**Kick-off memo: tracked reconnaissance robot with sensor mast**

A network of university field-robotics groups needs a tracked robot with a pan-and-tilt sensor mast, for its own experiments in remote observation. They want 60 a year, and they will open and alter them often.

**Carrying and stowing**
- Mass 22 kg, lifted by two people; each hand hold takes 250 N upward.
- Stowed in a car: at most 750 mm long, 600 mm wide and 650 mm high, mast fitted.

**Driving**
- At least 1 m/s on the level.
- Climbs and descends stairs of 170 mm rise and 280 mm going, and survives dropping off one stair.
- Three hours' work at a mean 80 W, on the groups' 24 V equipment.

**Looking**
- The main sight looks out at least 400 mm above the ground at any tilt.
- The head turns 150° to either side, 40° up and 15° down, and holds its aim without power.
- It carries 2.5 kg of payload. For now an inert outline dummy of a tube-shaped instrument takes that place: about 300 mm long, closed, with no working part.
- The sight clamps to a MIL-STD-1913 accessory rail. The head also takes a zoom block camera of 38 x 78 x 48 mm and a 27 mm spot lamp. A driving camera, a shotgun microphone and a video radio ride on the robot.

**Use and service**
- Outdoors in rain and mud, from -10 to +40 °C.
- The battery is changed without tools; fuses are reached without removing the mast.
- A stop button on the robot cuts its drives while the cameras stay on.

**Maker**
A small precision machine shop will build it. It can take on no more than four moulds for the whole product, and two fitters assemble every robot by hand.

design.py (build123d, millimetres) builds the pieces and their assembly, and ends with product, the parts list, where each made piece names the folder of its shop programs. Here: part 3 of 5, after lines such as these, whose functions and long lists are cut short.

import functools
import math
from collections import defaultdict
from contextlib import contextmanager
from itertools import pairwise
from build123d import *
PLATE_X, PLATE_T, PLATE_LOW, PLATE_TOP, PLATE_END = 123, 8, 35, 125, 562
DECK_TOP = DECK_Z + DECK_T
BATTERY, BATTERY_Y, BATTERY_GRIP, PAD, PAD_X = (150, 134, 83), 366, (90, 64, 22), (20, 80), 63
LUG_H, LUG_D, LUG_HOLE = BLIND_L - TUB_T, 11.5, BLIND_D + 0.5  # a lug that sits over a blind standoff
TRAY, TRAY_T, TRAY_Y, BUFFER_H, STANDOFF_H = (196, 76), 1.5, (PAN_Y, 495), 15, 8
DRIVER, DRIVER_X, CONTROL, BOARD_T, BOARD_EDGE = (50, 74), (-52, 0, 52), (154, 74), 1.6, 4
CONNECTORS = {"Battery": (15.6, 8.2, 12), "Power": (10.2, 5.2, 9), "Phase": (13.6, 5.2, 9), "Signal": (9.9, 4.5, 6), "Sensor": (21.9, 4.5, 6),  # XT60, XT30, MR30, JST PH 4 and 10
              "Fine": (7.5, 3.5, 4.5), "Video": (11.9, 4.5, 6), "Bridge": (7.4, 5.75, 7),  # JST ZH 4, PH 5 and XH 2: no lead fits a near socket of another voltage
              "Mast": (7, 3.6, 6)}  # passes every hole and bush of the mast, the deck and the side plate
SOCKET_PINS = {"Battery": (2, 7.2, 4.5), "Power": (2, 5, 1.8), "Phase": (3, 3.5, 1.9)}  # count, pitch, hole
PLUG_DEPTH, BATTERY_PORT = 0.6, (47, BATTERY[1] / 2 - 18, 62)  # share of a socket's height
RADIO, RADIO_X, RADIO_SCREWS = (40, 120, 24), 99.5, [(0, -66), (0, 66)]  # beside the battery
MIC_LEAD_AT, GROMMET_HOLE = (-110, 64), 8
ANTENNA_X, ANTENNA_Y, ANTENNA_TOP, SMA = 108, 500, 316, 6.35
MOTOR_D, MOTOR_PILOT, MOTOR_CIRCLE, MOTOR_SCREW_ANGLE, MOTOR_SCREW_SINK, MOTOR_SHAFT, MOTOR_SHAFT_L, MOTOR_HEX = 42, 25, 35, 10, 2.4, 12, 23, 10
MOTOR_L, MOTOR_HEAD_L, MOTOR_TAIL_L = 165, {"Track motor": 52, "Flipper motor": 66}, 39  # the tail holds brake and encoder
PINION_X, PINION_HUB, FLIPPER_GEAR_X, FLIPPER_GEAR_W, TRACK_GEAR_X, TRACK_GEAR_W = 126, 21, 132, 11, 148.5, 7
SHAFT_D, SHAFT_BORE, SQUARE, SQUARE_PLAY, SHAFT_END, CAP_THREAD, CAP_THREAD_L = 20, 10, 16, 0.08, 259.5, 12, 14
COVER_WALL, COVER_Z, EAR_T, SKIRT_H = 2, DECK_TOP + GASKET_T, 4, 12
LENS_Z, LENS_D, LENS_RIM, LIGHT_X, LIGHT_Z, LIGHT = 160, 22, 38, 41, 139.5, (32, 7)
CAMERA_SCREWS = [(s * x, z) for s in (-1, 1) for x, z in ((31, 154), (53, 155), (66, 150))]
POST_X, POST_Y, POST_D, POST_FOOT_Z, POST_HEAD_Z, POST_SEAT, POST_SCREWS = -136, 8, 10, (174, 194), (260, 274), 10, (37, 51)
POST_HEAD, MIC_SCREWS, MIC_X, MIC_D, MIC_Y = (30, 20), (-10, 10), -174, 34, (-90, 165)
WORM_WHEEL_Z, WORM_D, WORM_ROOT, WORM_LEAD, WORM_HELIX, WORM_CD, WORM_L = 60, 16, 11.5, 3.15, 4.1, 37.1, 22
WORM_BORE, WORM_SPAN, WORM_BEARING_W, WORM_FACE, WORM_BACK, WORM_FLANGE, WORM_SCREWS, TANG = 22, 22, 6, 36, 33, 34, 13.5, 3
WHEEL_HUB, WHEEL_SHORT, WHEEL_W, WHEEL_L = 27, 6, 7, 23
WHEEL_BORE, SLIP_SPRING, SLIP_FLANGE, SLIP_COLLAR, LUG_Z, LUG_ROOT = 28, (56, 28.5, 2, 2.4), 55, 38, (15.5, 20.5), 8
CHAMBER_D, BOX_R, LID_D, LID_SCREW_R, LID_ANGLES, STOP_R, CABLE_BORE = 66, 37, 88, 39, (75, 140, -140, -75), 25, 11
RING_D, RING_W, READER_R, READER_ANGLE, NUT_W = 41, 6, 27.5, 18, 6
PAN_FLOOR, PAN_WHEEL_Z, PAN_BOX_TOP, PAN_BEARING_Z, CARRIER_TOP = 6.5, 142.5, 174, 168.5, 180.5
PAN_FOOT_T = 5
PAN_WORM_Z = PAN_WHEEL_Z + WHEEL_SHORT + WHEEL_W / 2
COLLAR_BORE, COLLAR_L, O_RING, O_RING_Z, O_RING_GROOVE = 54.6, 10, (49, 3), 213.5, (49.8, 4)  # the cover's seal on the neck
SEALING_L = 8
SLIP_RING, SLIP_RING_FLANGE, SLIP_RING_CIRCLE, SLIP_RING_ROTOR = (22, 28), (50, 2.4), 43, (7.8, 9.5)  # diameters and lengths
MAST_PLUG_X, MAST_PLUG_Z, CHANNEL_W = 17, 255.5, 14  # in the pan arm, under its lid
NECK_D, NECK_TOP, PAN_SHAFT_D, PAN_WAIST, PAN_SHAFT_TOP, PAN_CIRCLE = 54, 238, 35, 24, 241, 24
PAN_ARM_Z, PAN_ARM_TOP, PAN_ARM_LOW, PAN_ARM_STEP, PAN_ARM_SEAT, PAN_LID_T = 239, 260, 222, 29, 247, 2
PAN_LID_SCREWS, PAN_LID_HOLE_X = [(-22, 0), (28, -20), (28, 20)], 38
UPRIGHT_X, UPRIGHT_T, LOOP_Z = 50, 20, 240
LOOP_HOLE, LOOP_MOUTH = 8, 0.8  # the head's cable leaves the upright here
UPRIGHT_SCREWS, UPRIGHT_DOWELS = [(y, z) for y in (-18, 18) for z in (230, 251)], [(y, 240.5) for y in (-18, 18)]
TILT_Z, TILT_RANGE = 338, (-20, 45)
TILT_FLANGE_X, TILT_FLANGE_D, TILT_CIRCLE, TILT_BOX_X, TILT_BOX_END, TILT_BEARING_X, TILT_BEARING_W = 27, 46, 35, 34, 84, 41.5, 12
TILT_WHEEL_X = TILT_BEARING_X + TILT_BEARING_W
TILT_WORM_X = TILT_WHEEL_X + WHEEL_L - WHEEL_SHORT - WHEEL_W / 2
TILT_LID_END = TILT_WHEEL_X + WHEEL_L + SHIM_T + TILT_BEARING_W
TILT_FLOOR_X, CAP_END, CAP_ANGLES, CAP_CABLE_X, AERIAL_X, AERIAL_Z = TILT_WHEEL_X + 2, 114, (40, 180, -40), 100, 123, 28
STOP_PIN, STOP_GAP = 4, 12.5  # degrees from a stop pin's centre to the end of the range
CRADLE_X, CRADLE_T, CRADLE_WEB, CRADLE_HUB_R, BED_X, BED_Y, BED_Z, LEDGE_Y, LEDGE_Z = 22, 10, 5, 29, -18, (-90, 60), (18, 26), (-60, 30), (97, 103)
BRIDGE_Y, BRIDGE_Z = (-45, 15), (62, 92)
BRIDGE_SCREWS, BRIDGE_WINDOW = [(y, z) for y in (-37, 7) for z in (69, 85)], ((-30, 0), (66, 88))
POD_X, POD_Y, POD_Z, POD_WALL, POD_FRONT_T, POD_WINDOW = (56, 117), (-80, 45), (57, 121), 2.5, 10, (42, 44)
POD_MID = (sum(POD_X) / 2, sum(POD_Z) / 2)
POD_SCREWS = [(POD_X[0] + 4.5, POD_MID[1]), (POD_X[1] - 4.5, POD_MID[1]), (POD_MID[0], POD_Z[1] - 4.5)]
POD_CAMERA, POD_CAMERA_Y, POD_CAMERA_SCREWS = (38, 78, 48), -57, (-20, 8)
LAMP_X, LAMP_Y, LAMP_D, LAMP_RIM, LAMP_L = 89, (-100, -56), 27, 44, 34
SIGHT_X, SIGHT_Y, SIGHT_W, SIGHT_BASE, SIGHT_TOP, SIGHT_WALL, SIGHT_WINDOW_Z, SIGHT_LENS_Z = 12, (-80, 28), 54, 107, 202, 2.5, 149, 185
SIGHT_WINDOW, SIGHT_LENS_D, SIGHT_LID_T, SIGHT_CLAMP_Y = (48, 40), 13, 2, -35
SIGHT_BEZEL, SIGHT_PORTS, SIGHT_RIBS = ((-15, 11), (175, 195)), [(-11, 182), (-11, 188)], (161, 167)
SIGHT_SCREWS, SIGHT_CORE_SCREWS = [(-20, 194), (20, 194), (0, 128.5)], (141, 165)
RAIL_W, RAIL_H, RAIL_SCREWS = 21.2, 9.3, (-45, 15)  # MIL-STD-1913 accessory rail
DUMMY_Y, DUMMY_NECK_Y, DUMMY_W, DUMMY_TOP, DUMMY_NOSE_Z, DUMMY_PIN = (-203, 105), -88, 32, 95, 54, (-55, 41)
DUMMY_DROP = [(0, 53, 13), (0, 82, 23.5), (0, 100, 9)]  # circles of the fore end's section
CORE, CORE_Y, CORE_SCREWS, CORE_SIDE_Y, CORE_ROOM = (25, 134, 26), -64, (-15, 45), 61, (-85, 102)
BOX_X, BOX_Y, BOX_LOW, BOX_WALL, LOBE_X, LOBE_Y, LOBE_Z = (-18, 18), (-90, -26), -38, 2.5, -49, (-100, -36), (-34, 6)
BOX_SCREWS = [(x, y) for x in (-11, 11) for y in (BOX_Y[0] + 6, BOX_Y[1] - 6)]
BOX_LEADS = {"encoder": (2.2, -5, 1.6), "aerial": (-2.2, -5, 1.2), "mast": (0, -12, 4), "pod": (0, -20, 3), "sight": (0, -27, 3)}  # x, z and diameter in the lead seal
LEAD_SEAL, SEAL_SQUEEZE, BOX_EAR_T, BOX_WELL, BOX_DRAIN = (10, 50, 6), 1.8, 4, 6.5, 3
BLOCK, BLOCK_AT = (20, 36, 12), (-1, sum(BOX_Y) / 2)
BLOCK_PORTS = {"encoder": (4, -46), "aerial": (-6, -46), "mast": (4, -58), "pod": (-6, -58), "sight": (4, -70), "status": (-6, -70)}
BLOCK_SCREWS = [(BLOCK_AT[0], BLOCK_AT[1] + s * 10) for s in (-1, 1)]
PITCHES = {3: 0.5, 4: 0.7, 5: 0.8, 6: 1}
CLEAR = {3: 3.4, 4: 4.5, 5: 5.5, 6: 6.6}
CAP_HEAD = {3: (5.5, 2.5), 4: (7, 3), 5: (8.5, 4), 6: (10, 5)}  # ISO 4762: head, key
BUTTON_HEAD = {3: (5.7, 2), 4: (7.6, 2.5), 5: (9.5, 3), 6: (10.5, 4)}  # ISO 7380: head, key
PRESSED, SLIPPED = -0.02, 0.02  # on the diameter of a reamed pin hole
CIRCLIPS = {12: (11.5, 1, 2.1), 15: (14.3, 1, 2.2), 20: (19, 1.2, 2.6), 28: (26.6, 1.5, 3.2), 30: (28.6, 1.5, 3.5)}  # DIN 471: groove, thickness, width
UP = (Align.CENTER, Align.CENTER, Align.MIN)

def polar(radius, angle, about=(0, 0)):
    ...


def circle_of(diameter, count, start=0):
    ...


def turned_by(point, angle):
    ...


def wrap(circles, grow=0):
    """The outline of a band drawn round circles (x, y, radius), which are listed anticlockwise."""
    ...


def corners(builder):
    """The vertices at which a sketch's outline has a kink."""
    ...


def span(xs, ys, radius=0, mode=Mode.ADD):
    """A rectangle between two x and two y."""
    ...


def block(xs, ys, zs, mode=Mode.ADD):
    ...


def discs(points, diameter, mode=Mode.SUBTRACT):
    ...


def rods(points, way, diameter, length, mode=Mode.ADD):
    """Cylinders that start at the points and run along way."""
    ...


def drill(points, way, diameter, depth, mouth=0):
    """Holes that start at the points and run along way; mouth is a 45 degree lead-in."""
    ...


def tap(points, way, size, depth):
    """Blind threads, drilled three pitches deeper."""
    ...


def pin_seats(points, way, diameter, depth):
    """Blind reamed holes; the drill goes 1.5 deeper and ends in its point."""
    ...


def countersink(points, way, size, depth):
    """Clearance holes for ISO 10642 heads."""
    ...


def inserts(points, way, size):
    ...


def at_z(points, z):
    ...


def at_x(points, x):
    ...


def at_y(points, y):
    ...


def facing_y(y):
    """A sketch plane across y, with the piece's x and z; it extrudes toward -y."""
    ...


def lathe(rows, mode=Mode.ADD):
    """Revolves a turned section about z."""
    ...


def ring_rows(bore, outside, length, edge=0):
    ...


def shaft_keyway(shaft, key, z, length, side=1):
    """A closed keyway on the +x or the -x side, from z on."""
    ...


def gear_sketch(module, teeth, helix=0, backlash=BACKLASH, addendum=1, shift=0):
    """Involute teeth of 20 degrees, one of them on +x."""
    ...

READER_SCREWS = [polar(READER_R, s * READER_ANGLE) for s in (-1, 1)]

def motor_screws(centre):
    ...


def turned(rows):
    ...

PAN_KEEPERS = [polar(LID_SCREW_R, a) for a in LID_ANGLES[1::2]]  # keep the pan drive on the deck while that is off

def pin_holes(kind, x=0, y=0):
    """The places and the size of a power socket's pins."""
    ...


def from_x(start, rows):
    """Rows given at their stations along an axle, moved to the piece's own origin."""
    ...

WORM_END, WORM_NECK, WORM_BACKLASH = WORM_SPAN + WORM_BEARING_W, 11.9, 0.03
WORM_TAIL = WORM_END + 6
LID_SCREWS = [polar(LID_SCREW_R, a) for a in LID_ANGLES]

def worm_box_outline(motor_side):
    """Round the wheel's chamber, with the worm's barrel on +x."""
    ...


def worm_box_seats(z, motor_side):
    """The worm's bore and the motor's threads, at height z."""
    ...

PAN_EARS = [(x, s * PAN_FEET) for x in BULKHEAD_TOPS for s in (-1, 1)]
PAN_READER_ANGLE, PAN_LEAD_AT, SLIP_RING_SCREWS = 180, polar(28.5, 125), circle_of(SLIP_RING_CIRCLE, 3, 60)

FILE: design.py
def make_pan_housing():
    """Stands on the deck at z = 0."""
    top = PAN_BOX_TOP - DECK_TOP
    with BuildPart() as part:
        with BuildSketch() as foot:
            add(wrap([(*PAN_EARS[k], 6) for k in (2, 3, 1, 0)]))
            span((0, WORM_CD + WORM_FLANGE / 2), (-WORM_FACE, WORM_BACK))
            fillet([v for v in corners(foot) if v.X < WORM_CD], 6.5)
            discs(PAN_EARS, CLEAR[5])
        extrude(amount=PAN_FOOT_T)
        extrude(worm_box_outline(-1), top)
        drill([(0, 0, top)], (0, 0, -1), CHAMBER_D, top - PAN_FLOOR, 0.4)
        with BuildSketch():  # hollow under the worm
            span((CHAMBER_D / 2 + 2.5, WORM_CD + WORM_FLANGE / 2 - 3), (13 - WORM_FACE, WORM_BACK - 3), 6.5)
        extrude(amount=PAN_WORM_Z - DECK_TOP - WORM_BORE / 2 - 2.5, mode=Mode.SUBTRACT)
        drill([(0, 0, 0)], (0, 0, 1), 35, PAN_FLOOR)
        drill(at_z([PAN_LEAD_AT], 0), (0, 0, 1), 8, PAN_FLOOR)
        drill(at_z([turned_by(p, PAN_READER_ANGLE) for p in READER_SCREWS] + SLIP_RING_SCREWS, 0), (0, 0, 1), 3, PAN_FLOOR)
        tap(at_z(LID_SCREWS, top), (0, 0, -1), 4, 11)
        tap(at_z(PAN_KEEPERS, 0), (0, 0, 1), 4, 9.5)
        worm_box_seats(PAN_WORM_Z - DECK_TOP, -1)
    return part.part


CARRIER_Z = PAN_BEARING_Z - 5
PAN_CARRIER = from_x(CARRIER_Z, [(42, CARRIER_Z), (CHAMBER_D - 0.03, CARRIER_Z, 0.5), (CHAMBER_D - 0.03, PAN_BOX_TOP), (LID_D, PAN_BOX_TOP, 0.4), (LID_D, CARRIER_TOP, 0.4), (55, CARRIER_TOP, 0.4), (55, PAN_BEARING_Z), (42, PAN_BEARING_Z)])


def make_pan_carrier():
    """Holds the crossed roller bearing, 30 x 55 x 10."""
    with BuildPart() as part:
        lathe(PAN_CARRIER)
        drill(at_z(LID_SCREWS, 0), (0, 0, 1), CLEAR[4], CARRIER_TOP - CARRIER_Z)
        drill([(STOP_R, 0, 0)], (0, 0, 1), STOP_PIN + PRESSED, 5)
    return part.part


NECK_Z, NECK_FLANGE_T, NECK_WAIST = PAN_BEARING_Z + 10, 4, (187, 207)
PAN_NECK = from_x(NECK_Z, [(45, NECK_Z), (54.97, NECK_Z, 0.4), (54.97, CARRIER_TOP + 0.1), (LID_D, CARRIER_TOP + 0.1, 0.4), (LID_D, CARRIER_TOP + NECK_FLANGE_T, 0.4), (NECK_D, CARRIER_TOP + NECK_FLANGE_T),
                           (NECK_D, NECK_WAIST[0]), (O_RING_GROOVE[0], NECK_WAIST[0]), (O_RING_GROOVE[0], NECK_WAIST[1]), (NECK_D, NECK_WAIST[1]),
                           *((d, O_RING_Z + s * O_RING_GROOVE[1] / 2) for d, s in ((NECK_D, -1), (O_RING_GROOVE[0], -1), (O_RING_GROOVE[0], 1), (NECK_D, 1))),
                           (NECK_D, NECK_TOP, 0.8), (47, NECK_TOP, 0.6), (47, NECK_TOP - 8), (45, NECK_TOP - 8)])


def make_pan_neck():
    """Its flange stays 0.1 off the carrier, so that the spigot clamps the bearing's outer ring."""
    with BuildPart() as part:
        lathe(PAN_NECK)
        drill(at_z(LID_SCREWS, 0), (0, 0, 1), CLEAR[4], 10)
    return part.part


def nut_end(z, way):
    """Rows of a shaft's M20 x 1 end beyond z, with its relief."""
    return [(SHAFT_D, z - way * 2.5), (18.4, z - way * 2.5), (18.4, z - way * 0.5), (SHAFT_D, z - way * 0.5), (SHAFT_D, z + way * NUT_W, 0.7), (CABLE_BORE, z + way * NUT_W, 0.8)]


PAN_NUT_Z = PAN_WHEEL_Z - RING_W
PAN_SHAFT_Z = PAN_NUT_Z - NUT_W
PAN_SHAFT = from_x(PAN_SHAFT_Z, [*reversed(nut_end(PAN_NUT_Z, -1)), (SHAFT_D, PAN_BEARING_Z + 0.5), (30, PAN_BEARING_Z + 0.5, 0.5), (30, NECK_Z), (PAN_SHAFT_D, NECK_Z),
                                 (PAN_SHAFT_D, NECK_Z + 5), (PAN_WAIST, NECK_Z + 5), (PAN_WAIST, PAN_SHAFT_TOP - 18), (PAN_SHAFT_D, PAN_SHAFT_TOP - 18), (PAN_SHAFT_D, PAN_SHAFT_TOP, 0.8), (CABLE_BORE, PAN_SHAFT_TOP, 0.8)])
PAN_SCREWS, PAN_DOWEL = circle_of(PAN_CIRCLE, 4, 45), (-PAN_CIRCLE / 2, 0)
WHEEL_KEY_Z = 3.5


def make_pan_shaft():
    """Hollow for the mast's cables."""
    top = PAN_SHAFT_TOP - PAN_SHAFT_Z
    with BuildPart() as part:
        lathe(PAN_SHAFT)
        shaft_keyway(SHAFT_D, 4, PAN_WHEEL_Z + WHEEL_KEY_Z - PAN_SHAFT_Z, 16)
        tap(at_z(PAN_SCREWS, top), (0, 0, -1), 5, 12.5)
        pin_seats(at_z([PAN_DOWEL], top), (0, 0, -1), 3 + PRESSED, 6)
    return part.part


def make_pan_spacer():
    return turned(ring_rows(SHAFT_D + 0.2, 38, PAN_BEARING_Z - PAN_WHEEL_Z - WHEEL_L))


def pan_arm_outline():
    with BuildSketch() as sketch:
        Circle(NECK_D / 2)
        span((0, UPRIGHT_X), (-NECK_D / 2, NECK_D / 2))
    return sketch.sketch


def make_pan_arm():
    """Sits on the pan shaft and reaches out to the upright; z = 0 is its underside over the neck."""
    top, low, seat = (z - PAN_ARM_Z for z in (PAN_ARM_TOP, PAN_ARM_LOW, PAN_ARM_SEAT))
    with BuildPart() as part:
        extrude(pan_arm_outline(), top)
        block((PAN_ARM_STEP, UPRIGHT_X), (-NECK_D / 2, NECK_D / 2), (low, 0))
        with BuildSketch(Plane.XY.offset(top)) as room:  # for the cables
            Circle(NECK_D / 2 - 3.5)
            span((MAST_PLUG_X - 3, NECK_D), (-NECK_D, NECK_D), mode=Mode.SUBTRACT)
            span((0, UPRIGHT_X - 4), (-CHANNEL_W / 2, CHANNEL_W / 2))
            discs(PAN_LID_SCREWS[:1], 9)
            fillet(corners(room), 4.2)
        extrude(amount=seat - top, mode=Mode.SUBTRACT)
        with BuildSketch(Plane.XY.offset(top)):
            span((PAN_ARM_STEP + 2, UPRIGHT_X - 4), (-CHANNEL_W / 2, CHANNEL_W / 2), 4.5)
        extrude(amount=LOOP_Z - 5 - PAN_ARM_TOP, mode=Mode.SUBTRACT)
        drill([(0, 0, 0)], (0, 0, 1), PAN_SHAFT_D + 0.03, PAN_SHAFT_TOP - PAN_ARM_Z, 0.3)
        drill([(0, 0, seat)], (0, 0, -1), CABLE_BORE + 1, seat, 0.8)
        drill(at_z(PAN_SCREWS, 0), (0, 0, 1), CLEAR[5], seat)
        drill(at_z([PAN_DOWEL], 0), (0, 0, 1), 3 + SLIPPED, seat)
        tap(at_z(PAN_LID_SCREWS, top), (0, 0, -1), 3, 7)
        tap([(UPRIGHT_X, y, z - PAN_ARM_Z) for y, z in UPRIGHT_SCREWS], (-1, 0, 0), 6, 13.5)
        pin_seats([(UPRIGHT_X, y, z - PAN_ARM_Z) for y, z in UPRIGHT_DOWELS], (-1, 0, 0), 4 + PRESSED, 7)
        drill([(UPRIGHT_X, 0, LOOP_Z + 1 - PAN_ARM_Z)], (-1, 0, 0), 9, 6)
    return part.part


def make_pan_lid():
    with BuildPart() as part:
        with BuildSketch():
            add(pan_arm_outline())
            span((UPRIGHT_X - 0.5, UPRIGHT_X + 1), (-NECK_D, NECK_D), mode=Mode.SUBTRACT)
            discs(PAN_LID_SCREWS, CLEAR[3])
            discs([(PAN_LID_HOLE_X, 0)], 8)
        extrude(amount=PAN_LID_T)
    return part.part


# ================================================================ Tilt. These pieces have z along the tilt axis and x downward.

TILT_STOPS = [polar(STOP_R, 180 + a) for a in (-TILT_RANGE[0] + STOP_GAP, -TILT_RANGE[1] - STOP_GAP)]
TILT_READER_ANGLE = 180
BOSS_PLUGS, BOSS_PLUG_X = (-66, -106), 45  # angles of two screws in the front of the bearing boss

def make_upright():
    """The mast's leg and the tilt housing in one; z is measured from the pan axis."""
    foot, inward = TILT_Z - PAN_ARM_LOW, (0, 0, -1)
    with BuildPart() as part:
        with BuildSketch(Plane.XY.offset(UPRIGHT_X)):
            add(worm_box_outline(1))
        extrude(amount=TILT_BOX_END - UPRIGHT_X)
        with BuildSketch(Plane.XY.offset(UPRIGHT_X)) as leg:
            span((WORM_CD, foot), (-NECK_D / 2, NECK_D / 2))
            span((WORM_CD, WORM_CD + WORM_FLANGE / 2), (-WORM_BACK, WORM_FACE))
            fillet([v for v in corners(leg) if v.X < foot - 1 and abs(v.Y) < NECK_D / 2 + 1], 4.5)
        extrude(amount=UPRIGHT_T)
        with BuildSketch(Plane.XY.offset(TILT_BOX_X)) as boss:  # bearing boss and its web
            Circle(CRADLE_HUB_R)
            span((0, 66), (-21, -11))
            fillet([v for v in corners(boss) if v.X < 60], 6.5)
        extrude(amount=UPRIGHT_X - TILT_BOX_X)
        with BuildSketch(Plane.XY.offset(UPRIGHT_X + UPRIGHT_T)):
            span((57, 79), (-23, 23), 6.5)
        extrude(amount=4 - UPRIGHT_T, mode=Mode.SUBTRACT)
        drill([(0, 0, TILT_BOX_END)], inward, CHAMBER_D, TILT_BOX_END - TILT_FLOOR_X, 0.4)
        drill([(0, 0, TILT_BOX_X)], (0, 0, 1), 42, TILT_WHEEL_X - TILT_BOX_X, 0.6)
        drill([(0, 0, TILT_BOX_X)], (0, 0, 1), 36, TILT_FLOOR_X - TILT_BOX_X)
        tap(at_z(LID_SCREWS, TILT_BOX_END), inward, 4, 10)
        drill(at_z(TILT_STOPS, TILT_FLOOR_X), inward, STOP_PIN + PRESSED, 5)
        drill(at_z(TILT_STOPS, TILT_FLOOR_X), inward, STOP_PIN - 0.2, 6.5)
        worm_box_seats(TILT_WORM_X, 1)
        for angle in BOSS_PLUGS:
            drill([(*polar(CRADLE_HUB_R, angle), BOSS_PLUG_X)], (*polar(-1, angle), 0), 4, 10)
        screws = [(TILT_Z - z, y, UPRIGHT_X + UPRIGHT_T) for y, z in UPRIGHT_SCREWS]
        drill(screws, inward, CLEAR[6], UPRIGHT_T)
        drill(screws, inward, 11, 6.5)
        dowels = [(TILT_Z - z, y, UPRIGHT_X) for y, z in UPRIGHT_DOWELS]
        drill(dowels, (0, 0, 1), 4 + SLIPPED, 7, 0.3)
        drill(dowels, (0, 0, 1), 3.8, 8.5)
        drill([(TILT_Z - LOOP_Z, 0, UPRIGHT_X + UPRIGHT_T)], inward, LOOP_HOLE, UPRIGHT_T, LOOP_MOUTH)
    return part.part


TILT_LID_X = TILT_WHEEL_X + WHEEL_L - 1.6
TILT_LID = from_x(TILT_LID_X, [(36, TILT_LID_X), (50, TILT_LID_X, 0.5), (50, TILT_BOX_END - 5), (CHAMBER_D - 0.03, TILT_BOX_END - 5, 0.5), (CHAMBER_D - 0.03, TILT_BOX_END), (LID_D, TILT_BOX_END, 0.4), (LID_D, TILT_LID_END, 0.8),
                               (42, TILT_LID_END, 0.4), (42, TILT_LID_END - TILT_BEARING_W), (36, TILT_LID_END - TILT_BEARING_W)])
CAP_SCREWS = [polar(LID_SCREW_R, a) for a in CAP_ANGLES]


def make_tilt_lid():
    top = TILT_LID_END - TILT_LID_X
    with BuildPart() as part:
        lathe(TILT_LID)
        drill(at_z(LID_SCREWS, 0), (0, 0, 1), CLEAR[4], top)
        drill(at_z(CAP_SCREWS, 0), (0, 0, 1), 3, top)
        tap(at_z([turned_by(p, TILT_READER_ANGLE) for p in READER_SCREWS], top), (0, 0, -1), 3, 5.5)
    return part.part


TILT_NUT_X = TILT_LID_END + RING_W
TILT_SHAFT = from_x(TILT_FLANGE_X, [(CABLE_BORE, TILT_FLANGE_X, 0.8), (TILT_FLANGE_D - 0.03, TILT_FLANGE_X, 0.5), (TILT_FLANGE_D - 0.03, TILT_BOX_X - 1, 0.4), (25, TILT_BOX_X - 1), (25, TILT_BEARING_X, 0.6), (SHAFT_D, TILT_BEARING_X), *nut_end(TILT_NUT_X, 1)])
TILT_SCREWS, TILT_DOWEL = circle_of(TILT_CIRCLE, 4, 45), (TILT_CIRCLE / 2, 0)


def make_tilt_shaft():
    """Hollow for the head's cable."""
    with BuildPart() as part:
        lathe(TILT_SHAFT)
        shaft_keyway(SHAFT_D, 4, TILT_WHEEL_X + WHEEL_KEY_Z - TILT_FLANGE_X, 16)
        drill(at_z(TILT_SCREWS, 0), (0, 0, 1), 5, TILT_BOX_X - 1 - TILT_FLANGE_X)
        drill(at_z([TILT_DOWEL], 0), (0, 0, 1), 3 + PRESSED, TILT_BOX_X - 1 - TILT_FLANGE_X)
    return part.part


CAP_H, CAP_DROP, CAP_CABLE_DROP, CAP_EAR_T = CAP_END - TILT_LID_END, 54, 45, 2.5


def make_tilt_cap():
    """Covers the encoder and leads the head's cable up into the shaft."""
    with BuildPart() as part:
        lathe([(0, 0), (69, 0), (69, 13), (40, CAP_H), (0, CAP_H)])
        with BuildSketch():
            span((0, CAP_DROP), (-11, 11), 3)
        extrude(amount=21)
        with BuildSketch():
            for angle in CAP_ANGLES:
                with Locations(Location(polar(LID_SCREW_R - 3, angle), angle)):
                    SlotCenterToCenter(6, 9)
        extrude(amount=CAP_EAR_T)
        rods([(-AERIAL_Z, 0, 12)], (0, 0, 1), 10, AERIAL_X - 4 - TILT_LID_END - 12)
        lathe([(0, 0), (65, 0), (65, 12), (38.5, CAP_H - 2), (0, CAP_H - 2)], Mode.SUBTRACT)
        block((0, CAP_DROP - 2), (-9, 9), (2, 19), Mode.SUBTRACT)
        drill(at_z(CAP_SCREWS, 0), (0, 0, 1), CLEAR[3], CAP_EAR_T)
        drill([(CAP_CABLE_DROP, 11, CAP_CABLE_X - TILT_LID_END)], (0, -1, 0), GROMMET_HOLE, 3)
        drill([(-AERIAL_Z, 0, 10)], (0, 0, 1), 5.1, CAP_H)
    return part.part


# ================================================================ Head. Origin on the tilt axis, over the pan axis.

CRADLE_OUT = CRADLE_X + CRADLE_T
HEAD_SCREWS, HEAD_DOWEL = [(y, -x) for x, y in TILT_SCREWS], (TILT_DOWEL[1], -TILT_DOWEL[0])


def make_cradle():
    with BuildPart() as part:
        with BuildSketch(Plane.YZ.offset(CRADLE_X)) as web:
            Circle(CRADLE_HUB_R)
            Polygon((BED_Y[0], BED_Z[0]), (BED_Y[1], BED_Z[0]), (BED_Y[1], BED_Z[1]), (LEDGE_Y[1], LEDGE_Z[0]), (LEDGE_Y[1], LEDGE_Z[1]), (LEDGE_Y[0], LEDGE_Z[1]), (LEDGE_Y[0], LEDGE_Z[0]), (BED_Y[0], BED_Z[1]), align=None)
            fillet([v for v in corners(web) if abs(v.X) < CRADLE_HUB_R], 8)
            span((-62, 34), (BED_Z[1] + 8, BRIDGE_Z[0] - 3), 8, Mode.SUBTRACT)
            span(*BRIDGE_WINDOW, 7, Mode.SUBTRACT)
        extrude(amount=CRADLE_T)
        with BuildSketch(Plane.YZ.offset(CRADLE_X)):  # the web is thinner between bed and ledge
            span(BED_Y, (BED_Z[1] + 5, LEDGE_Z[0]))
        extrude(amount=CRADLE_T - CRADLE_WEB, mode=Mode.SUBTRACT)
        block((BED_X, CRADLE_X), BED_Y, BED_Z)
        block((SIGHT_X - 11, CRADLE_X), LEDGE_Y, LEDGE_Z)
        drill([(CRADLE_OUT, 0, 0)], (-1, 0, 0), TILT_FLANGE_D, CRADLE_OUT - TILT_FLANGE_X, 0.4)
        drill([(CRADLE_X, 0, 0)], (1, 0, 0), CABLE_BORE + 1, CRADLE_T, 0.8)
        drill(at_x(HEAD_SCREWS, CRADLE_X), (1, 0, 0), CLEAR[5], CRADLE_T)
        drill(at_x([HEAD_DOWEL], CRADLE_X), (1, 0, 0), 3 + SLIPPED, CRADLE_T)
        drill(at_x(BRIDGE_SCREWS, CRADLE_X), (1, 0, 0), CLEAR[4], CRADLE_T)
        countersink([(0, y, BED_Z[0]) for y in CORE_SCREWS], (0, 0, 1), 6, BED_Z[1] - BED_Z[0])
        countersink(at_z(BLOCK_SCREWS, BED_Z[1]), (0, 0, -1), 3, BED_Z[1] - BED_Z[0])
        drill(at_z(BOX_SCREWS, BED_Z[0]), (0, 0, 1), 3, BED_Z[1] - BED_Z[0])
        drill([(SIGHT_X, y, LEDGE_Z[1]) for y in RAIL_SCREWS], (0, 0, -1), 4, LEDGE_Z[1] - LEDGE_Z[0])
    return part.part


def make_pod_bridge():
    with BuildPart() as part:
        with BuildSketch():
            span(BRIDGE_Y, BRIDGE_Z, 3)
            span(*BRIDGE_WINDOW, 7, Mode.SUBTRACT)
            discs(BRIDGE_SCREWS, CLEAR[4])
        extrude(amount=POD_X[0] - CRADLE_OUT)
    return part.part


def make_pod_shell():
    """The camera's case, open to the front, with the chin that carries the lamp."""
    wall, back = POD_WALL, (0, 1, 0)
    with BuildPart() as part:
        with BuildSketch(facing_y(POD_Y[1])):
            span(POD_X, POD_Z, 8)
        extrude(amount=POD_Y[1] - POD_Y[0])
        chamfer(part.faces().sort_by(Axis.Y)[-1].edges(), 3)
        for z, half, ys in ((POD_Z[0] + 1, 25, (POD_Y[0], -36)), (41, 19, (-76, -48)), (10, 17, (-84, LAMP_Y[1]))):
            with BuildSketch(Plane.XY.offset(z)):
                span((LAMP_X - half - (z > 50) * 2, LAMP_X + half - (z > 50) * 2), ys, 4)
        loft(ruled=True)
        with BuildSketch(facing_y(LAMP_Y[1])):
            discs([(LAMP_X, 0)], LAMP_RIM, Mode.ADD)
        extrude(amount=LAMP_Y[1] - LAMP_Y[0])
        chamfer(part.faces().sort_by(Axis.Y)[0].edges(), 2)
        with BuildSketch(facing_y(POD_Y[1] - 4)):
            span((POD_X[0] + wall, POD_X[1] - wall), (POD_Z[0] + wall, POD_Z[1] - wall), 8 - wall)
        extrude(amount=POD_Y[1] - 4 - POD_Y[0], mode=Mode.SUBTRACT)
        rods(at_y(POD_SCREWS, POD_Y[0]), back, 8.5, 9)
        rods(at_x(BRIDGE_SCREWS, POD_X[0] + 1), (1, 0, 0), 10, 10)
        inserts(at_y(POD_SCREWS, POD_Y[0]), back, 3)
        inserts(at_x(BRIDGE_SCREWS, POD_X[0]), (1, 0, 0), 4)
        block((LAMP_X - 14, LAMP_X + 14), (-70.5, -58), (8, POD_Z[0] + wall), Mode.SUBTRACT)  # the lamp's lead
        with BuildSketch(facing_y(-73.5)):  # recess in the chin
            span((LAMP_X - 10, LAMP_X + 10), (33, 39), 2)
        extrude(amount=6, mode=Mode.SUBTRACT)
        drill([(LAMP_X, LAMP_Y[0], 0)], back, LAMP_D + 0.4, LAMP_L + 2, 1.5)
        drill([(LAMP_X, LAMP_Y[1], 0)], (0, -1, 0), CLEAR[4], 10)
        drill([(POD_MID[0], y, POD_Z[0]) for y in POD_CAMERA_SCREWS], (0, 0, 1), CLEAR[3], wall)
        drill([(POD_MID[0], POD_Y[1], POD_MID[1])], (0, -1, 0), 8, 5)
        drill([(POD_MID[0], POD_Y[1], POD_MID[1])], (0, -1, 0), 16, 2)
    return part.part


def make_pod_front():
    face = POD_Y[0] - POD_FRONT_T
    with BuildPart() as part:
        with BuildSketch(facing_y(POD_Y[0])):
            span(POD_X, POD_Z, 8)
        extrude(amount=POD_FRONT_T)
        chamfer(part.faces().sort_by(Axis.Y)[0].edges(), 4.5)
        for y, grow in ((face + 2, 0.4), (POD_Y[0], -5)):
            with BuildSketch(facing_y(y)):
                with Locations(POD_MID):
                    RectangleRounded(POD_WINDOW[0] + grow, POD_WINDOW[1] + grow, 4)
            extrude(amount=POD_FRONT_T, mode=Mode.SUBTRACT)
        drill(at_y(POD_SCREWS, face), (0, 1, 0), CLEAR[3], POD_FRONT_T)
        drill(at_y(POD_SCREWS, face), (0, 1, 0), 6.4, POD_FRONT_T - 4)
    return part.part


def make_pod_window():
    with BuildPart() as part:
        with BuildSketch():
            RectangleRounded(*POD_WINDOW, 4)
        extrude(amount=2)
    return part.part


def sight_section(grow=0):
    """A round-cornered camera head over the barrel of the large window."""
    half = SIGHT_W / 2
    with BuildSketch() as sketch:
        add(wrap([(-half + 14, 140, 16), (half - 14, 140, 16), (half - 13, 156, 15), (half - 11, SIGHT_TOP - 10, 10), (11 - half, SIGHT_TOP - 10, 10), (13 - half, 156, 15)], grow))
    return sketch.sketch


def sight_window(grow=0):
    (w, h), r = SIGHT_WINDOW, 17
    return wrap([(11 - w / 2 + 2, 11 - h / 2, 11), (w / 2 - 13, 11 - h / 2, 11), (w / 2 - r, h / 2 - r, r), (r - w / 2, h / 2 - r, r)], grow)


def rail_section(grow=0):
    """MIL-STD-1913: 21.2 over the bevels, standing on y = 0."""
    side = [(7.85, 0), (7.85, 3.4), (RAIL_W / 2, 6.15), (RAIL_W / 2, 6.7), (8, RAIL_H)]
    with BuildSketch() as sketch:
        Polygon(*side, *((-x, y) for x, y in reversed(side)), align=None)
        if grow:
            offset(amount=grow, kind=Kind.INTERSECTION)
    return sketch.sketch


SIGHT_CLAMP_Z = LEDGE_Z[1] + 6.4


def make_sight_housing():
    """x = 0 is the middle of its rail."""
    front, rear = SIGHT_Y
    with BuildPart() as part:
        extrude(facing_y(rear) * sight_section(), rear - front)
        fillet(part.faces().sort_by(Axis.Y)[0].edges(), 3)
        with BuildSketch(facing_y(rear - 4)):  # foot
            Polygon((-14, SIGHT_BASE - 2), (14, SIGHT_BASE - 2), (14, 118), (17, 126), (-17, 126), (-14, 118), align=None)
        extrude(amount=LEDGE_Y[1] - LEDGE_Y[0] - 8)
        rods([(12, SIGHT_CLAMP_Y, SIGHT_CLAMP_Z + 0.5)], (1, 0, 0), 10, 7)
        for y, z, way, diameter, length in ((-40, 173, 1, 13, 11), (-30, 138, 1, 14, 6), (-60, 152, -1, 14, 7), (-55, 184, -1, 12, 8)):  # caps of the focus and gain controls
            rods([(way * (SIGHT_W / 2 - 2), y, z)], (way, 0, 0), diameter, length)
        for z in SIGHT_RIBS:
            block((-SIGHT_W / 2 - 4, 4 - SIGHT_W / 2), (front + 6, front + 30), (z - 1.5, z + 1.5))
        extrude(facing_y(rear) * sight_section(-SIGHT_WALL), rear - front - 8, mode=Mode.SUBTRACT)
        with BuildSketch(facing_y(rear)):
            discs(SIGHT_SCREWS, 8.4, Mode.ADD)
            add(sight_section(-1), mode=Mode.INTERSECT)
        extrude(amount=9)
        inserts(at_y(SIGHT_SCREWS, rear), (0, -1, 0), 3)
        for y, grow in ((front + 5, 0.2), (front + 9, -2)):
            with BuildSketch(facing_y(y)):
                with Locations((0, SIGHT_WINDOW_Z)):
                    add(sight_window(grow))
            extrude(amount=10, mode=Mode.SUBTRACT)
        with BuildSketch(facing_y(front + 0.8)):  # a sunk field round the small lens
            span(*SIGHT_BEZEL, 3)
        extrude(amount=1, mode=Mode.SUBTRACT)
        drill(at_y(SIGHT_PORTS, front), (0, 1, 0), 3, 2.5)
        drill([(0, front, SIGHT_LENS_Z)], (0, 1, 0), SIGHT_LENS_D + 0.4, 3, 1.3)
        drill([(0, front, SIGHT_LENS_Z)], (0, 1, 0), SIGHT_LENS_D - 3, 9)
        with BuildSketch(facing_y(rear)):
            with Locations((0, LEDGE_Z[1])):
                add(rail_section(0.15))
        extrude(amount=rear - front, mode=Mode.SUBTRACT)
        drill([(19, SIGHT_CLAMP_Y, SIGHT_CLAMP_Z)], (-1, 0, 0), 5, 10)
    return part.part


def make_sight_lid():
    with BuildPart() as part:
        with BuildSketch():
            add(sight_section())
            discs(SIGHT_SCREWS + [(0, z) for z in SIGHT_CORE_SCREWS], CLEAR[3])
            discs([(0, SIGHT_LENS_Z)], 8)
        extrude(amount=SIGHT_LID_T)
    return part.part


def make_sight_window():
    with BuildPart() as part:
        extrude(sight_window(), 2)
    return part.part


def dummy_drop(grow=0):
    low, belly, top = DUMMY_DROP
    with BuildSketch() as sketch:
        add(wrap([low, belly], grow))
        add(wrap([belly, top], grow))
    return sketch.sketch


def make_dummy_shell():
    """The outline of the tube-shaped payload: a closed, inert shell over a plastic bar."""
    nose, tail = DUMMY_Y
    with BuildPart() as part:
        extrude(facing_y(DUMMY_NECK_Y) * dummy_drop(), DUMMY_NECK_Y - nose - 30)
        fillet(part.faces().sort_by(Axis.Y)[0].edges(), 5)
        with BuildSketch(facing_y(tail)):
            span((-DUMMY_W / 2, DUMMY_W / 2), (BED_Z[1], DUMMY_TOP))
            fillet(vertices().group_by(Axis.Y)[-1], 6)
        extrude(amount=tail - DUMMY_NECK_Y + 14)
        rods([(0, nose, DUMMY_NOSE_Z)], (0, 1, 0), 23, 40)
        chamfer(part.faces().sort_by(Axis.Y)[0].edges(), 1.5)
        drill([(0, nose, DUMMY_NOSE_Z)], (0, 1, 0), 10, 6)  # a shallow dimple
        extrude(facing_y(DUMMY_NECK_Y - 3) * dummy_drop(-2.5), DUMMY_NECK_Y - nose - 41, mode=Mode.SUBTRACT)
        block((-CORE[0] / 2 - 0.3, CORE[0] / 2 + 0.3), CORE_ROOM, (BED_Z[1], DUMMY_TOP - 3), Mode.SUBTRACT)
        drill([(0, CORE_ROOM[0], 72)], (0, -1, 0), 20, 12)  # lets the powder out
        drill([(-DUMMY_W / 2, y, DUMMY_PIN[1]) for y in (DUMMY_PIN[0], CORE_SIDE_Y)], (1, 0, 0), CLEAR[6], 5)
    return part.part


DUMMY_CORE_SIDE = [(-CORE[0] / 2, y - CORE_Y, DUMMY_PIN[1] - BED_Z[1]) for y in (DUMMY_PIN[0], CORE_SIDE_Y)]


def make_dummy_core():
    """A bar that carries the dummy's shell."""
    with BuildPart() as part:
        with BuildSketch(Plane.YZ):
            span((0, CORE[1]), (0, CORE[2]))
            for near, far in pairwise(sorted((DUMMY_PIN[0], *CORE_SCREWS))):
                span((near + 8 - CORE_Y, far - 8 - CORE_Y), (3.5, CORE[2] - 3.5), 8.5, Mode.SUBTRACT)
        extrude(amount=CORE[0] / 2, both=True)
        tap([(0, y - CORE_Y, 0) for y in CORE_SCREWS], (0, 0, 1), 6, 19)
        tap(DUMMY_CORE_SIDE, (1, 0, 0), 6, 14.5)
    return part.part


DUMMY_PEG_L, DUMMY_PEG_THREAD = 30, (-16, -2.5)
DUMMY_PEG = [(0, DUMMY_PEG_THREAD[0]), (6, DUMMY_PEG_THREAD[0], 0.7), (6, DUMMY_PEG_THREAD[1]), (4.7, DUMMY_PEG_THREAD[1]), (4.7, 0), (9, 0), (9, DUMMY_PEG_L, 1), (0, DUMMY_PEG_L)]


def make_dummy_peg():
    return turned(DUMMY_PEG)


def make_lead_seal():
    """Closes the notch in the junction box round the leads, and is slit to each of them with a knife. Drawn free: the notch squeezes it."""
    wide, high, thick = LEAD_SEAL
    with BuildPart() as part:
        with BuildSketch():
            span((-wide / 2 - SEAL_SQUEEZE, wide / 2 + SEAL_SQUEEZE), (BED_Z[0] - high - SEAL_SQUEEZE, BED_Z[0] + SEAL_SQUEEZE))
            for x, z, diameter in BOX_LEADS.values():
                discs([(x, z)], diameter + 0.1)
        extrude(amount=thick)
    return part.part


def make_junction_box():
    """A cover that goes on from below, over the distribution block and its plugs. Its screws sit in wells that are shut to the inside."""
    wall, (notch, deep, seal) = BOX_WALL, LEAD_SEAL
    with BuildPart() as part:
        with BuildSketch(Plane.XY.offset(BOX_LOW)):
            span(BOX_X, BOX_Y, 4)
        extrude(amount=BED_Z[0] - BOX_LOW)
        chamfer(part.faces().sort_by(Axis.Z)[0].edges(), 2)
        with BuildSketch(facing_y(LOBE_Y[1])):
            Polygon((LOBE_X, LOBE_Z[1]), (LOBE_X, LOBE_Z[0] + 7), (LOBE_X + 8, LOBE_Z[0]), (BOX_X[0] + 2, LOBE_Z[0]), (BOX_X[0] + 2, LOBE_Z[1]), align=None)
            fillet(vertices(), 2)
        extrude(amount=LOBE_Y[1] - LOBE_Y[0])
        chamfer(part.faces().sort_by(Axis.Y)[0].edges(), 1.2)
        with BuildSketch(facing_y(BOX_Y[0] + 2.5)):  # eye for a lanyard
            span((-33, -9), (BOX_LOW - 3, LOBE_Z[0] + 3), 2)
            for xs in ((-30, -22.5), (-19.5, -12)):
                span(xs, (BOX_LOW, LOBE_Z[0]), mode=Mode.SUBTRACT)
        extrude(amount=4)
        block((BOX_X[0] - 4, BOX_X[0]), (LOBE_Y[0] - 1.5, LOBE_Y[0] + 2), (LOBE_Z[0] + 12, LOBE_Z[1] - 2))  # rib
        drill([(x, BOX_Y[0], BED_Z[0] - 4) for x in (-4, 4)], (0, 1, 0), 3, 1.2)
        with BuildSketch(Plane.XY.offset(BOX_LOW + wall)):
            span((BOX_X[0] + wall, BOX_X[1] - wall - 2), (BOX_Y[0] + wall, BOX_Y[1] - wall), 2)
        extrude(amount=BED_Z[0] - BOX_LOW, mode=Mode.SUBTRACT)
        block((LOBE_X + wall, BOX_X[0] + wall), (BOX_Y[0] + 5, LOBE_Y[1] - wall), (LOBE_Z[0] + 7, LOBE_Z[1] - wall), Mode.SUBTRACT)
        with BuildSketch(Plane.XY.offset(BED_Z[0])):
            with Locations(*BOX_SCREWS):
                RectangleRounded(BOX_WELL + 3.5, BOX_WELL + 2.5, 3)
            span((-notch, notch), (BOX_Y[1] - seal, BOX_Y[1] - 1))
        extrude(amount=BOX_LOW + wall - BED_Z[0])
        drill(at_z(BOX_SCREWS, BOX_LOW), (0, 0, 1), BOX_WELL, BED_Z[0] - BOX_EAR_T - BOX_LOW)
        drill(at_z(BOX_SCREWS, BED_Z[0]), (0, 0, -1), CLEAR[3], BOX_EAR_T)
        drill([(LOBE_X + 7, LOBE_Y[0], LOBE_Z[1] - 12)], (0, 1, 0), 5.1, 18)  # status lamp
        block((-notch / 2, notch / 2), (BOX_Y[1] - seal, BOX_Y[1]), (BED_Z[0] - deep, BED_Z[0]), Mode.SUBTRACT)
        drill([(0, y, BOX_LOW) for y in (BOX_Y[0] + wall + 2, BOX_Y[1] - seal - 2)], (0, 0, 1), BOX_DRAIN, wall)  # one drain is lowest at any tilt
    return part.part


# ================================================================ Bought parts


def socket_screw(kind, size, length):
    """ISO 4762, 7380 or 10642: the origin is in the face that bears, or on top of a countersunk head."""
    head, key = (CAP_HEAD if kind == "ISO4762" else BUTTON_HEAD)[size]
    rows = {"ISO4762": [(size, 0), (head, 0), (head, size, size / 10)],
            "ISO7380": [(size, 0), (head, 0), (head, 0.1 * size), (0.8 * head, 0.36 * size), (0.48 * head, 0.55 * size)],
            "ISO10642": [(size, -0.62 * size), (2.24 * size, 0)]}[kind]
    top = rows[-1][1]
    with BuildPart() as part:
        lathe([(0, -length), (size, -length, size / 10), *rows, (0, top)])
        with BuildSketch(Plane.XY.offset(top)):
            RegularPolygon(key / 2, 6, major_radius=False)
        extrude(amount=-0.45 * size, mode=Mode.SUBTRACT)
    return part.part


def hexagon_bolt(size, flats, head, length):
    """ISO 4017: the origin is in the face that bears."""
    with BuildPart() as part:
        with BuildSketch():
            RegularPolygon(flats / 2, 6, major_radius=False)
        extrude(amount=head)
        lathe([(0, -length), (size, -length, size / 10), (size, 0), (0, 0)])
    return part.part


def set_screw(size, length):
    with BuildPart() as part:
        lathe([(0, -length), (size, -length, size / 8), (size, 0), (0, 0)])
        with BuildSketch():
            RegularPolygon(size / 4, 6, major_radius=False)
        extrude(amount=-size / 2, mode=Mode.SUBTRACT)
    return part.part


def ring(bore, outside, length, edge=0):
    return turned(ring_rows(bore, outside, length, edge))


def dowel(diameter, length):
    return turned([(0, 0), (diameter, 0, 0.3), (diameter, length, 0.3), (0, length)])


def inner_ring(bore, outside, width):
    return turned([(bore, 0, 0.3), (bore + 0.32 * (outside - bore), 0), (bore + 0.32 * (outside - bore), width), (bore, width, 0.3)])


def outer_ring(bore, outside, width):
    """With its balls and seals, which lie back from the faces."""
    gap, land = bore + 0.32 * (outside - bore) + 0.2, outside - 0.3 * (outside - bore)
    return turned([(gap, 0.3), (land, 0.3), (land, 0), (outside, 0, 0.3), (outside, width, 0.3), (land, width), (land, width - 0.3), (gap, width - 0.3)])


def shaft_seal(bore, outside, width):
    """The closed side lies on z = 0."""
    wall = min(1.5, (outside - bore) / 6)
    return turned([(bore + wall, 0), (outside, 0, 0.3), (outside, width, 0.3), (outside - 2 * wall, width), (outside - 2 * wall, wall), (bore + 2.5 * wall, wall), (bore + 2.5 * wall, width - 1), (bore, width - 1.5), (bore, width - 2)])


def circlip(shaft):
    groove, thick, wide = CIRCLIPS[shaft]
    with BuildPart() as part:
        with BuildSketch():
            with Locations((0.2 * wide, 0)):
                Circle(groove / 2 + 0.8 * wide)
            discs([(-groove / 2 - 0.45 * wide, s * (0.1 * shaft + 0.45 * wide)) for s in (-1, 1)], 1.2 * wide, Mode.ADD)
            Circle(groove / 2, mode=Mode.SUBTRACT)
            span((-shaft, 0), (-0.07 * shaft, 0.07 * shaft), mode=Mode.SUBTRACT)
        extrude(amount=thick)
    return part.part


def parallel_key(size, length):
    """Lies along y on z = 0."""
    with BuildPart() as part:
        with BuildSketch():
            SlotOverall(length, size, rotation=90)
        extrude(amount=size)
    return part.part


def slotted_nut(thread, outside, width):
    with BuildPart() as part:
        lathe([(thread, 0), (outside - 5, 0), (outside, 1.2), (outside, width, 0.4), (thread, width)])
        with PolarLocations(outside / 2, 4):
            Box(4, 4, 3 * width, mode=Mode.SUBTRACT)
    return part.part


def hexagon_nut(thread, flats, width):
    with BuildPart() as part:
        with BuildSketch():
            RegularPolygon(flats / 2, 6, major_radius=False)
            Circle(thread / 2, mode=Mode.SUBTRACT)
        extrude(amount=width)
    return part.part


def disc_spring(outside, bore, thick, high):
    """As fitted; the outer edge stands on z = 0."""
    return turned([(outside, 0), (outside, thick), (bore, high), (bore, high - thick)])


def worm_wheel():
    """Its rim is throated round the worm; a tooth lies on +x in the middle of the face. The hollow flanks are drawn as a helix."""
    pitch_r, middle = WORM_WHEEL_Z / 2 / math.cos(math.radians(WORM_HELIX)), WHEEL_W / 2
    twist = math.degrees(WHEEL_W * math.tan(math.radians(WORM_HELIX)) / pitch_r)
    face = (Rot(0, 0, -twist / 2) * gear_sketch(1, WORM_WHEEL_Z, WORM_HELIX, WORM_BACKLASH, 1.5)).face()
    with BuildPart() as part:
        add(Solid.extrude_linear_with_rotation(face, (0, 0, 0), (0, 0, WHEEL_W), twist))
        with Locations(Location((0, 0, middle), 180 / WORM_WHEEL_Z)):
            Torus(WORM_CD, WORM_CD - pitch_r - 1, mode=Mode.SUBTRACT)
        drill([(0, 0, 0)], (0, 0, 1), WHEEL_BORE + 0.03, WHEEL_W)
    return part.part


def slip_ring_stator():
    """The flange's face lies on z = 0."""
    (body, length), (flange, thick), rotor = SLIP_RING, SLIP_RING_FLANGE, SLIP_RING_ROTOR[0]
    with BuildPart() as part:
        lathe([(0, -length), (body, -length, 1), (body, -thick), (flange, -thick), (flange, 0), (rotor + 0.1, 0), (rotor + 0.1, -8), (0, -8)])
        drill(at_z(SLIP_RING_SCREWS, 0), (0, 0, -1), CLEAR[3], thick)
    return part.part


def gearmotor_case(head):
    """Planetary head, motor, and brake with encoder; the face lies on z = 0."""
    with BuildPart() as part:
        lathe([(15.2, 2), (MOTOR_PILOT - 0.03, 2, 0.3), (MOTOR_PILOT - 0.03, 0), (MOTOR_D, 0, 0.5), (MOTOR_D, -head), (40, -head), (40, MOTOR_TAIL_L - MOTOR_L), (38, MOTOR_TAIL_L - MOTOR_L),
               (38, -MOTOR_L, 1.5), (0, -MOTOR_L), (0, -10), (18.2, -10), (18.2, -5), (15.2, -5)])
        drill(at_z(motor_screws((0, 0)), 0), (0, 0, -1), 4, 10)
    return part.part


MOTOR_COLLAR = [(0, -9.98), (18, -9.98), (18, -5.02), (15, -5.02)]


def keyed_motor_shaft():
    with BuildPart() as part:
        lathe([*MOTOR_COLLAR, (15, PINION_X - PLATE_X), (MOTOR_SHAFT, PINION_X - PLATE_X), (MOTOR_SHAFT, MOTOR_SHAFT_L, 0.5), (0, MOTOR_SHAFT_L)])
        shaft_keyway(MOTOR_SHAFT, 4, MOTOR_KEY_Z, 16)
    return part.part


def hexagon_motor_shaft():
    with BuildPart() as part:
        with BuildSketch():
            RegularPolygon(MOTOR_HEX / 2, 6, major_radius=False)
        extrude(amount=MOTOR_SHAFT_L)
        chamfer(part.faces().sort_by(Axis.Z)[-1].edges(), 0.6)
        lathe([*MOTOR_COLLAR, (15, 2), (0, 2)])
    return part.part


MOTOR_KEY_Z, WORM_MOTOR_L, WORM_MOTOR_D, WORM_FLANGE_T = 3.7, 82, 28, 4


def worm_motor_case():
    """Its pilot reaches into the worm's bore and keeps the outer ring of the bearing there."""
    pilot = WORM_FACE - WORM_END - 0.1
    with BuildPart() as part:
        with BuildSketch():
            RectangleRounded(WORM_FLANGE, WORM_FLANGE, 3)
            with GridLocations(2 * WORM_SCREWS, 2 * WORM_SCREWS, 2, 2):
                Circle(CLEAR[3] / 2, mode=Mode.SUBTRACT)
        extrude(amount=-WORM_FLANGE_T)
        lathe([(18.5, 0), (18.5, pilot), (WORM_BORE - 0.03, pilot, 0.4), (WORM_BORE - 0.03, 0), (WORM_MOTOR_D, 0), (WORM_MOTOR_D, -28), (26, -28), (26, -WORM_MOTOR_L, 1), (0, -WORM_MOTOR_L), (0, 0)])
        drill([(0, 0, 0)], (0, 0, -1), 8.2, 8)
    return part.part


def worm_motor_shaft():
    with BuildPart() as part:
        rods([(0, 0, -7.9)], (0, 0, 1), 8, 7.9 + WORM_FACE - WORM_TAIL + 4.5)
        for s in (-1, 1):
            block((s * TANG / 2, s * 5), (-5, 5), (WORM_FACE - WORM_TAIL - 0.5, 10), Mode.SUBTRACT)
    return part.part


def encoder_ring():
    return turned([(SHAFT_D + 0.03, 0), (26, 0), (26, 0.5), (RING_D, 0.5), (RING_D, RING_W - 0.5), (26, RING_W - 0.5), (26, RING_W), (SHAFT_D + 0.03, RING_W)])


def encoder_reader():
    with BuildPart() as part:
        with BuildSketch():
            Circle(READER_R + 4)
            Circle(RING_D / 2 + 0.5, mode=Mode.SUBTRACT)
            Polygon((0, 0), polar(50, -READER_ANGLE - 9), polar(50, READER_ANGLE + 9), align=None, mode=Mode.INTERSECT)
            discs(READER_SCREWS, CLEAR[3])
        extrude(amount=RING_W)
    return part.part


def keyed(kind, grow=0):
    """A connector's section; two corners are cut off, so that it goes in one way only."""
    wide, deep = (size + 2 * grow for size in CONNECTORS[kind][:2])
    with BuildSketch() as sketch:
        Rectangle(wide, deep)
        chamfer(sketch.vertices().group_by(Axis.X)[-1], deep / 4)
    return sketch.sketch


def board_socket(kind):
    high = CONNECTORS[kind][2]
    with BuildPart() as part:
        extrude(keyed(kind), high)
        extrude(Plane.XY.offset(high) * keyed(kind, -0.7), -PLUG_DEPTH * high, mode=Mode.SUBTRACT)
        if kind in SOCKET_PINS:
            places, hole = pin_holes(kind)
            rods(at_z(places, 0), (0, 0, -1), hole - 0.2, BOARD_T + 1)
    return part.part


def lead_plug(kind):
    """z = 0 lies on the socket's mouth."""
    high = CONNECTORS[kind][2]
    with BuildPart() as part:
        extrude(keyed(kind), PLUG_DEPTH * high)
        extrude(keyed(kind, -0.69), -PLUG_DEPTH * high)
        chamfer(part.faces().sort_by(Axis.Z)[0].edges(), 0.3)
    return part.part


def battery():
    with BuildPart() as part:
        with BuildSketch():
            RectangleRounded(*BATTERY[:2], 5)
        extrude(amount=BATTERY[2])
        chamfer(part.faces().sort_by(Axis.Z)[-1].edges(), 2)
        with BuildSketch(Plane.XY.offset(BATTERY[2])):  # a trough for the fingers, which the handle spans
            RectangleRounded(*BATTERY_GRIP[:2], 8)
        extrude(amount=-BATTERY_GRIP[2], mode=Mode.SUBTRACT)
        block((-BATTERY_GRIP[0] / 2, BATTERY_GRIP[0] / 2), (-9, 9), (BATTERY[2] - 4, BATTERY[2]))
        x, y, z = BATTERY_PORT
        block((x - 22, x + 22), (y, BATTERY[1] / 2), (z - 16, BATTERY[2]), Mode.SUBTRACT)  # recess for its plug
        extrude(Plane(BATTERY_PORT, x_dir=(1, 0, 0), z_dir=(0, 1, 0)) * keyed("Battery", -0.7), -PLUG_DEPTH * CONNECTORS["Battery"][2], mode=Mode.SUBTRACT)
    return part.part


def radio():
    with BuildPart() as part:
        with BuildSketch():
            RectangleRounded(*RADIO[:2], 3)
        extrude(amount=RADIO[2])
        with Locations(*((0, y, RADIO[2]) for y in range(-48, 49, 8))):
            Box(RADIO[0], 4, 8, mode=Mode.SUBTRACT)
        with BuildSketch():
            SlotCenterToCenter(2 * RADIO_SCREWS[-1][1], LUG_D, rotation=90)
            discs(RADIO_SCREWS, LUG_HOLE)
        extrude(amount=LUG_H)
    return part.part


def antenna():
    high = ANTENNA_TOP - DECK_TOP
    return turned([(0, -10), (SMA, -10, 0.4), (SMA, 0), (14, 0), (14, 6), (10, 8), (10, 34), (4.5, 46), (4.5, high - 9), (6, high - 8), (6, high, 1.2), (0, high)])


def buffer_mount():
    with BuildPart() as part:
        Cylinder(7.5, BUFFER_H, align=UP)
        drill([(0, 0, 0)], (0, 0, 1), 4, 5)
        drill([(0, 0, BUFFER_H)], (0, 0, -1), 4, 5)
    return part.part

def panel_body(thread, collar, proud, deep):
    """A part that goes through a panel from the front, which lies on z = 0."""
    return turned([(0, -deep), (thread - 1.5, -deep, 0.5), (thread - 1.5, -9), (thread, -9), (thread, 0), (collar, 0), (collar, proud, 0.8), (0, proud)])


def toggle_switch():
    """Comes from behind the panel, whose back lies on z = 0."""
    with BuildPart() as part:
        block((-15, 15), (-9, 9), (-24, 0))
        lathe([(0, 0), (12, 0), (12, 10), (4, 10), (6, 24, 1), (0, 24)])
    return part.part


def grommet(hole, cable):
    """For a panel between z = 0 and 2; it is slit, so that it goes round a finished lead, and its skin closes on the cable."""
    return turned([(hole - 3, -1.5), (hole + 3, -1.5, 0.5), (hole + 3, 0), (hole, 0), (hole, 2), (hole + 3, 2), (hole + 3, 3.5, 0.5), (cable, 3.5), (cable, 2.7), (hole - 3, 2.7)])


def sealing_insert(bore, leads):
    """Drawn free; the bore squeezes it onto the cables, which it seals and holds."""
    with BuildPart() as part:
        lathe([(0, 0), (bore + 0.8, 0, 0.6), (bore + 0.8, SEALING_L, 0.6), (0, SEALING_L)])
        for x, y, diameter in leads:
            drill([(x, y, 0)], (0, 0, 1), diameter + 0.1, SEALING_L)
    return part.part


def o_ring(bore, cord):
    with BuildPart() as part:
        Torus((bore + cord) / 2, cord / 2)
    return part.part


CAMERA_L = 34
CAMERA_PORT = Plane((0, CAMERA_L, LENS_Z), x_dir=(1, 0, 0), z_dir=(0, 1, 0))


def driving_camera():
    """Lens and two infrared light bars on one carrier; x and z are the robot's, y = 0 is its front face."""
    with BuildPart() as part:
        with BuildSketch(Plane.XZ):
            span((-72, 72), (LIGHT_Z - 5, LENS_Z + 1), 3)
            discs([(0, LENS_Z)], 34, Mode.ADD)
        extrude(amount=-8)
        rods([(0, 8, LENS_Z)], (0, 1, 0), 30, CAMERA_L - 8)
        extrude(CAMERA_PORT * keyed("Mast", -0.7), -PLUG_DEPTH * CONNECTORS["Mast"][2], mode=Mode.SUBTRACT)
        rods([(0, 0, LENS_Z)], (0, -1, 0), LENS_D, 3)
        drill([(0, -3, LENS_Z)], (0, 1, 0), LENS_D - 6, 1.5)
        with BuildSketch(Plane.XZ):
            with Locations((-LIGHT_X, LIGHT_Z), (LIGHT_X, LIGHT_Z)):
                RectangleRounded(*LIGHT, 1.5)
        extrude(amount=COVER_WALL)
        drill(at_y(CAMERA_SCREWS, 0), (0, 1, 0), 3, 7)
    return part.part


def microphone():
    """Shotgun microphone in its windscreen, with a flat bracket; the origin is on the post head's top."""
    x = MIC_X - POST_X
    with BuildPart() as part:
        rods([(x, MIC_Y[0] - POST_Y, 3)], (0, 1, 0), MIC_D, MIC_Y[1] - MIC_Y[0])
        fillet(part.edges().filter_by(GeomType.CIRCLE), 4)
        drill([(x, MIC_Y[0] - POST_Y, 3)], (0, 1, 0), MIC_D - 12, 1.5, 1)  # grille, sunk in the end cap
        block((x, POST_HEAD[0] / 2), (-POST_HEAD[1] / 2, POST_HEAD[1] / 2), (0, 4))
        block((x, -POST_HEAD[0] / 2 - 0.5), (-POST_HEAD[1] / 2, POST_HEAD[1] / 2), (-6, 4))
        drill([(x, 0, 0) for x in MIC_SCREWS], (0, 0, 1), CLEAR[4], 4)
    return part.part


def pod_camera():
    wide, long, high = POD_CAMERA
    with BuildPart() as part:
        block((-wide / 2, wide / 2), (POD_CAMERA_Y, POD_CAMERA_Y + long), (0, high))
        rods([(0, POD_CAMERA_Y, 29)], (0, -1, 0), 34, 20)
        drill([(0, y, 0) for y in POD_CAMERA_SCREWS], (0, 0, 1), 3, 7)
    return part.part


def lamp():
    with BuildPart() as part:
        lathe([(0, 0), (LAMP_D, 0, 0.5), (LAMP_D, LAMP_L, 1), (18, LAMP_L), (15, LAMP_L - 1.5), (0, LAMP_L - 1.5)])
        drill([(0, 0, 0)], (0, 0, 1), 4, 10)
    return part.part


def sight_core():
    front, rear = SIGHT_Y
    with BuildPart() as part:
        block((-17, 17), (rear - 50, rear), (134, 174))
        block((-11, 11), (rear - 80, rear - 25), (172, 194))
        rods([(0, rear - 50, SIGHT_WINDOW_Z)], (0, -1, 0), 32, rear - front - 60)
        rods([(0, rear - 80, SIGHT_LENS_Z)], (0, -1, 0), 12, rear - front - 89)
        drill([(0, rear, z) for z in SIGHT_CORE_SCREWS], (0, -1, 0), 3, 7)
    return part.part


def accessory_rail():
    with BuildPart() as part:
        extrude(facing_y(LEDGE_Y[1]) * rail_section(), LEDGE_Y[1] - LEDGE_Y[0])
        with Locations(*((0, y, RAIL_H) for y in range(LEDGE_Y[0] + 10, LEDGE_Y[1], 10))):
            Box(RAIL_W + 1, 5.2, 5, mode=Mode.SUBTRACT)
        drill([(0, y, RAIL_H) for y in RAIL_SCREWS], (0, 0, -1), 8, RAIL_H - 4)
        drill([(0, y, 0) for y in RAIL_SCREWS], (0, 0, 1), CLEAR[4], RAIL_H)
    return part.part


def distribution_block():
    """x and y are the head's; z = 0 is its top, and its sockets look down."""
    with BuildPart() as part:
        with BuildSketch():
            with Locations(BLOCK_AT):
                Rectangle(*BLOCK[:2])
        extrude(amount=-BLOCK[2])
        drill(at_z(BLOCK_SCREWS, 0), (0, 0, -1), 3, 7)
        with BuildSketch(Plane.XY.offset(-BLOCK[2])):
            with Locations(*BLOCK_PORTS.values()):
                add(keyed("Mast", -0.7))
        extrude(amount=PLUG_DEPTH * CONNECTORS["Mast"][2], mode=Mode.SUBTRACT)
    return part.part


def wire_aerial():
    """z = 0 is the face that its stud stands on; the wire hangs along +x."""
    with BuildPart() as part:
        lathe([(0, -8), (5, -8), (5, 0), (8, 0), (8, 7, 1), (0, 7)])
        rods([(0, 0, 4)], (1, 0, 0), 1.6, 110)
    return part.part


def thread(male, size, pitch, start, end):
    return {"male": male, "d": size, "pitch": pitch, "from": list(start), "to": list(end)}


def tapped(points, way, size, depth):
    return [thread(False, size, PITCHES[size], p, Vector(p) + Vector(way) * depth) for p in points]


def along_z(male, size, pitch, start, end):
    return [thread(male, size, pitch, (0, 0, start), (0, 0, end))]
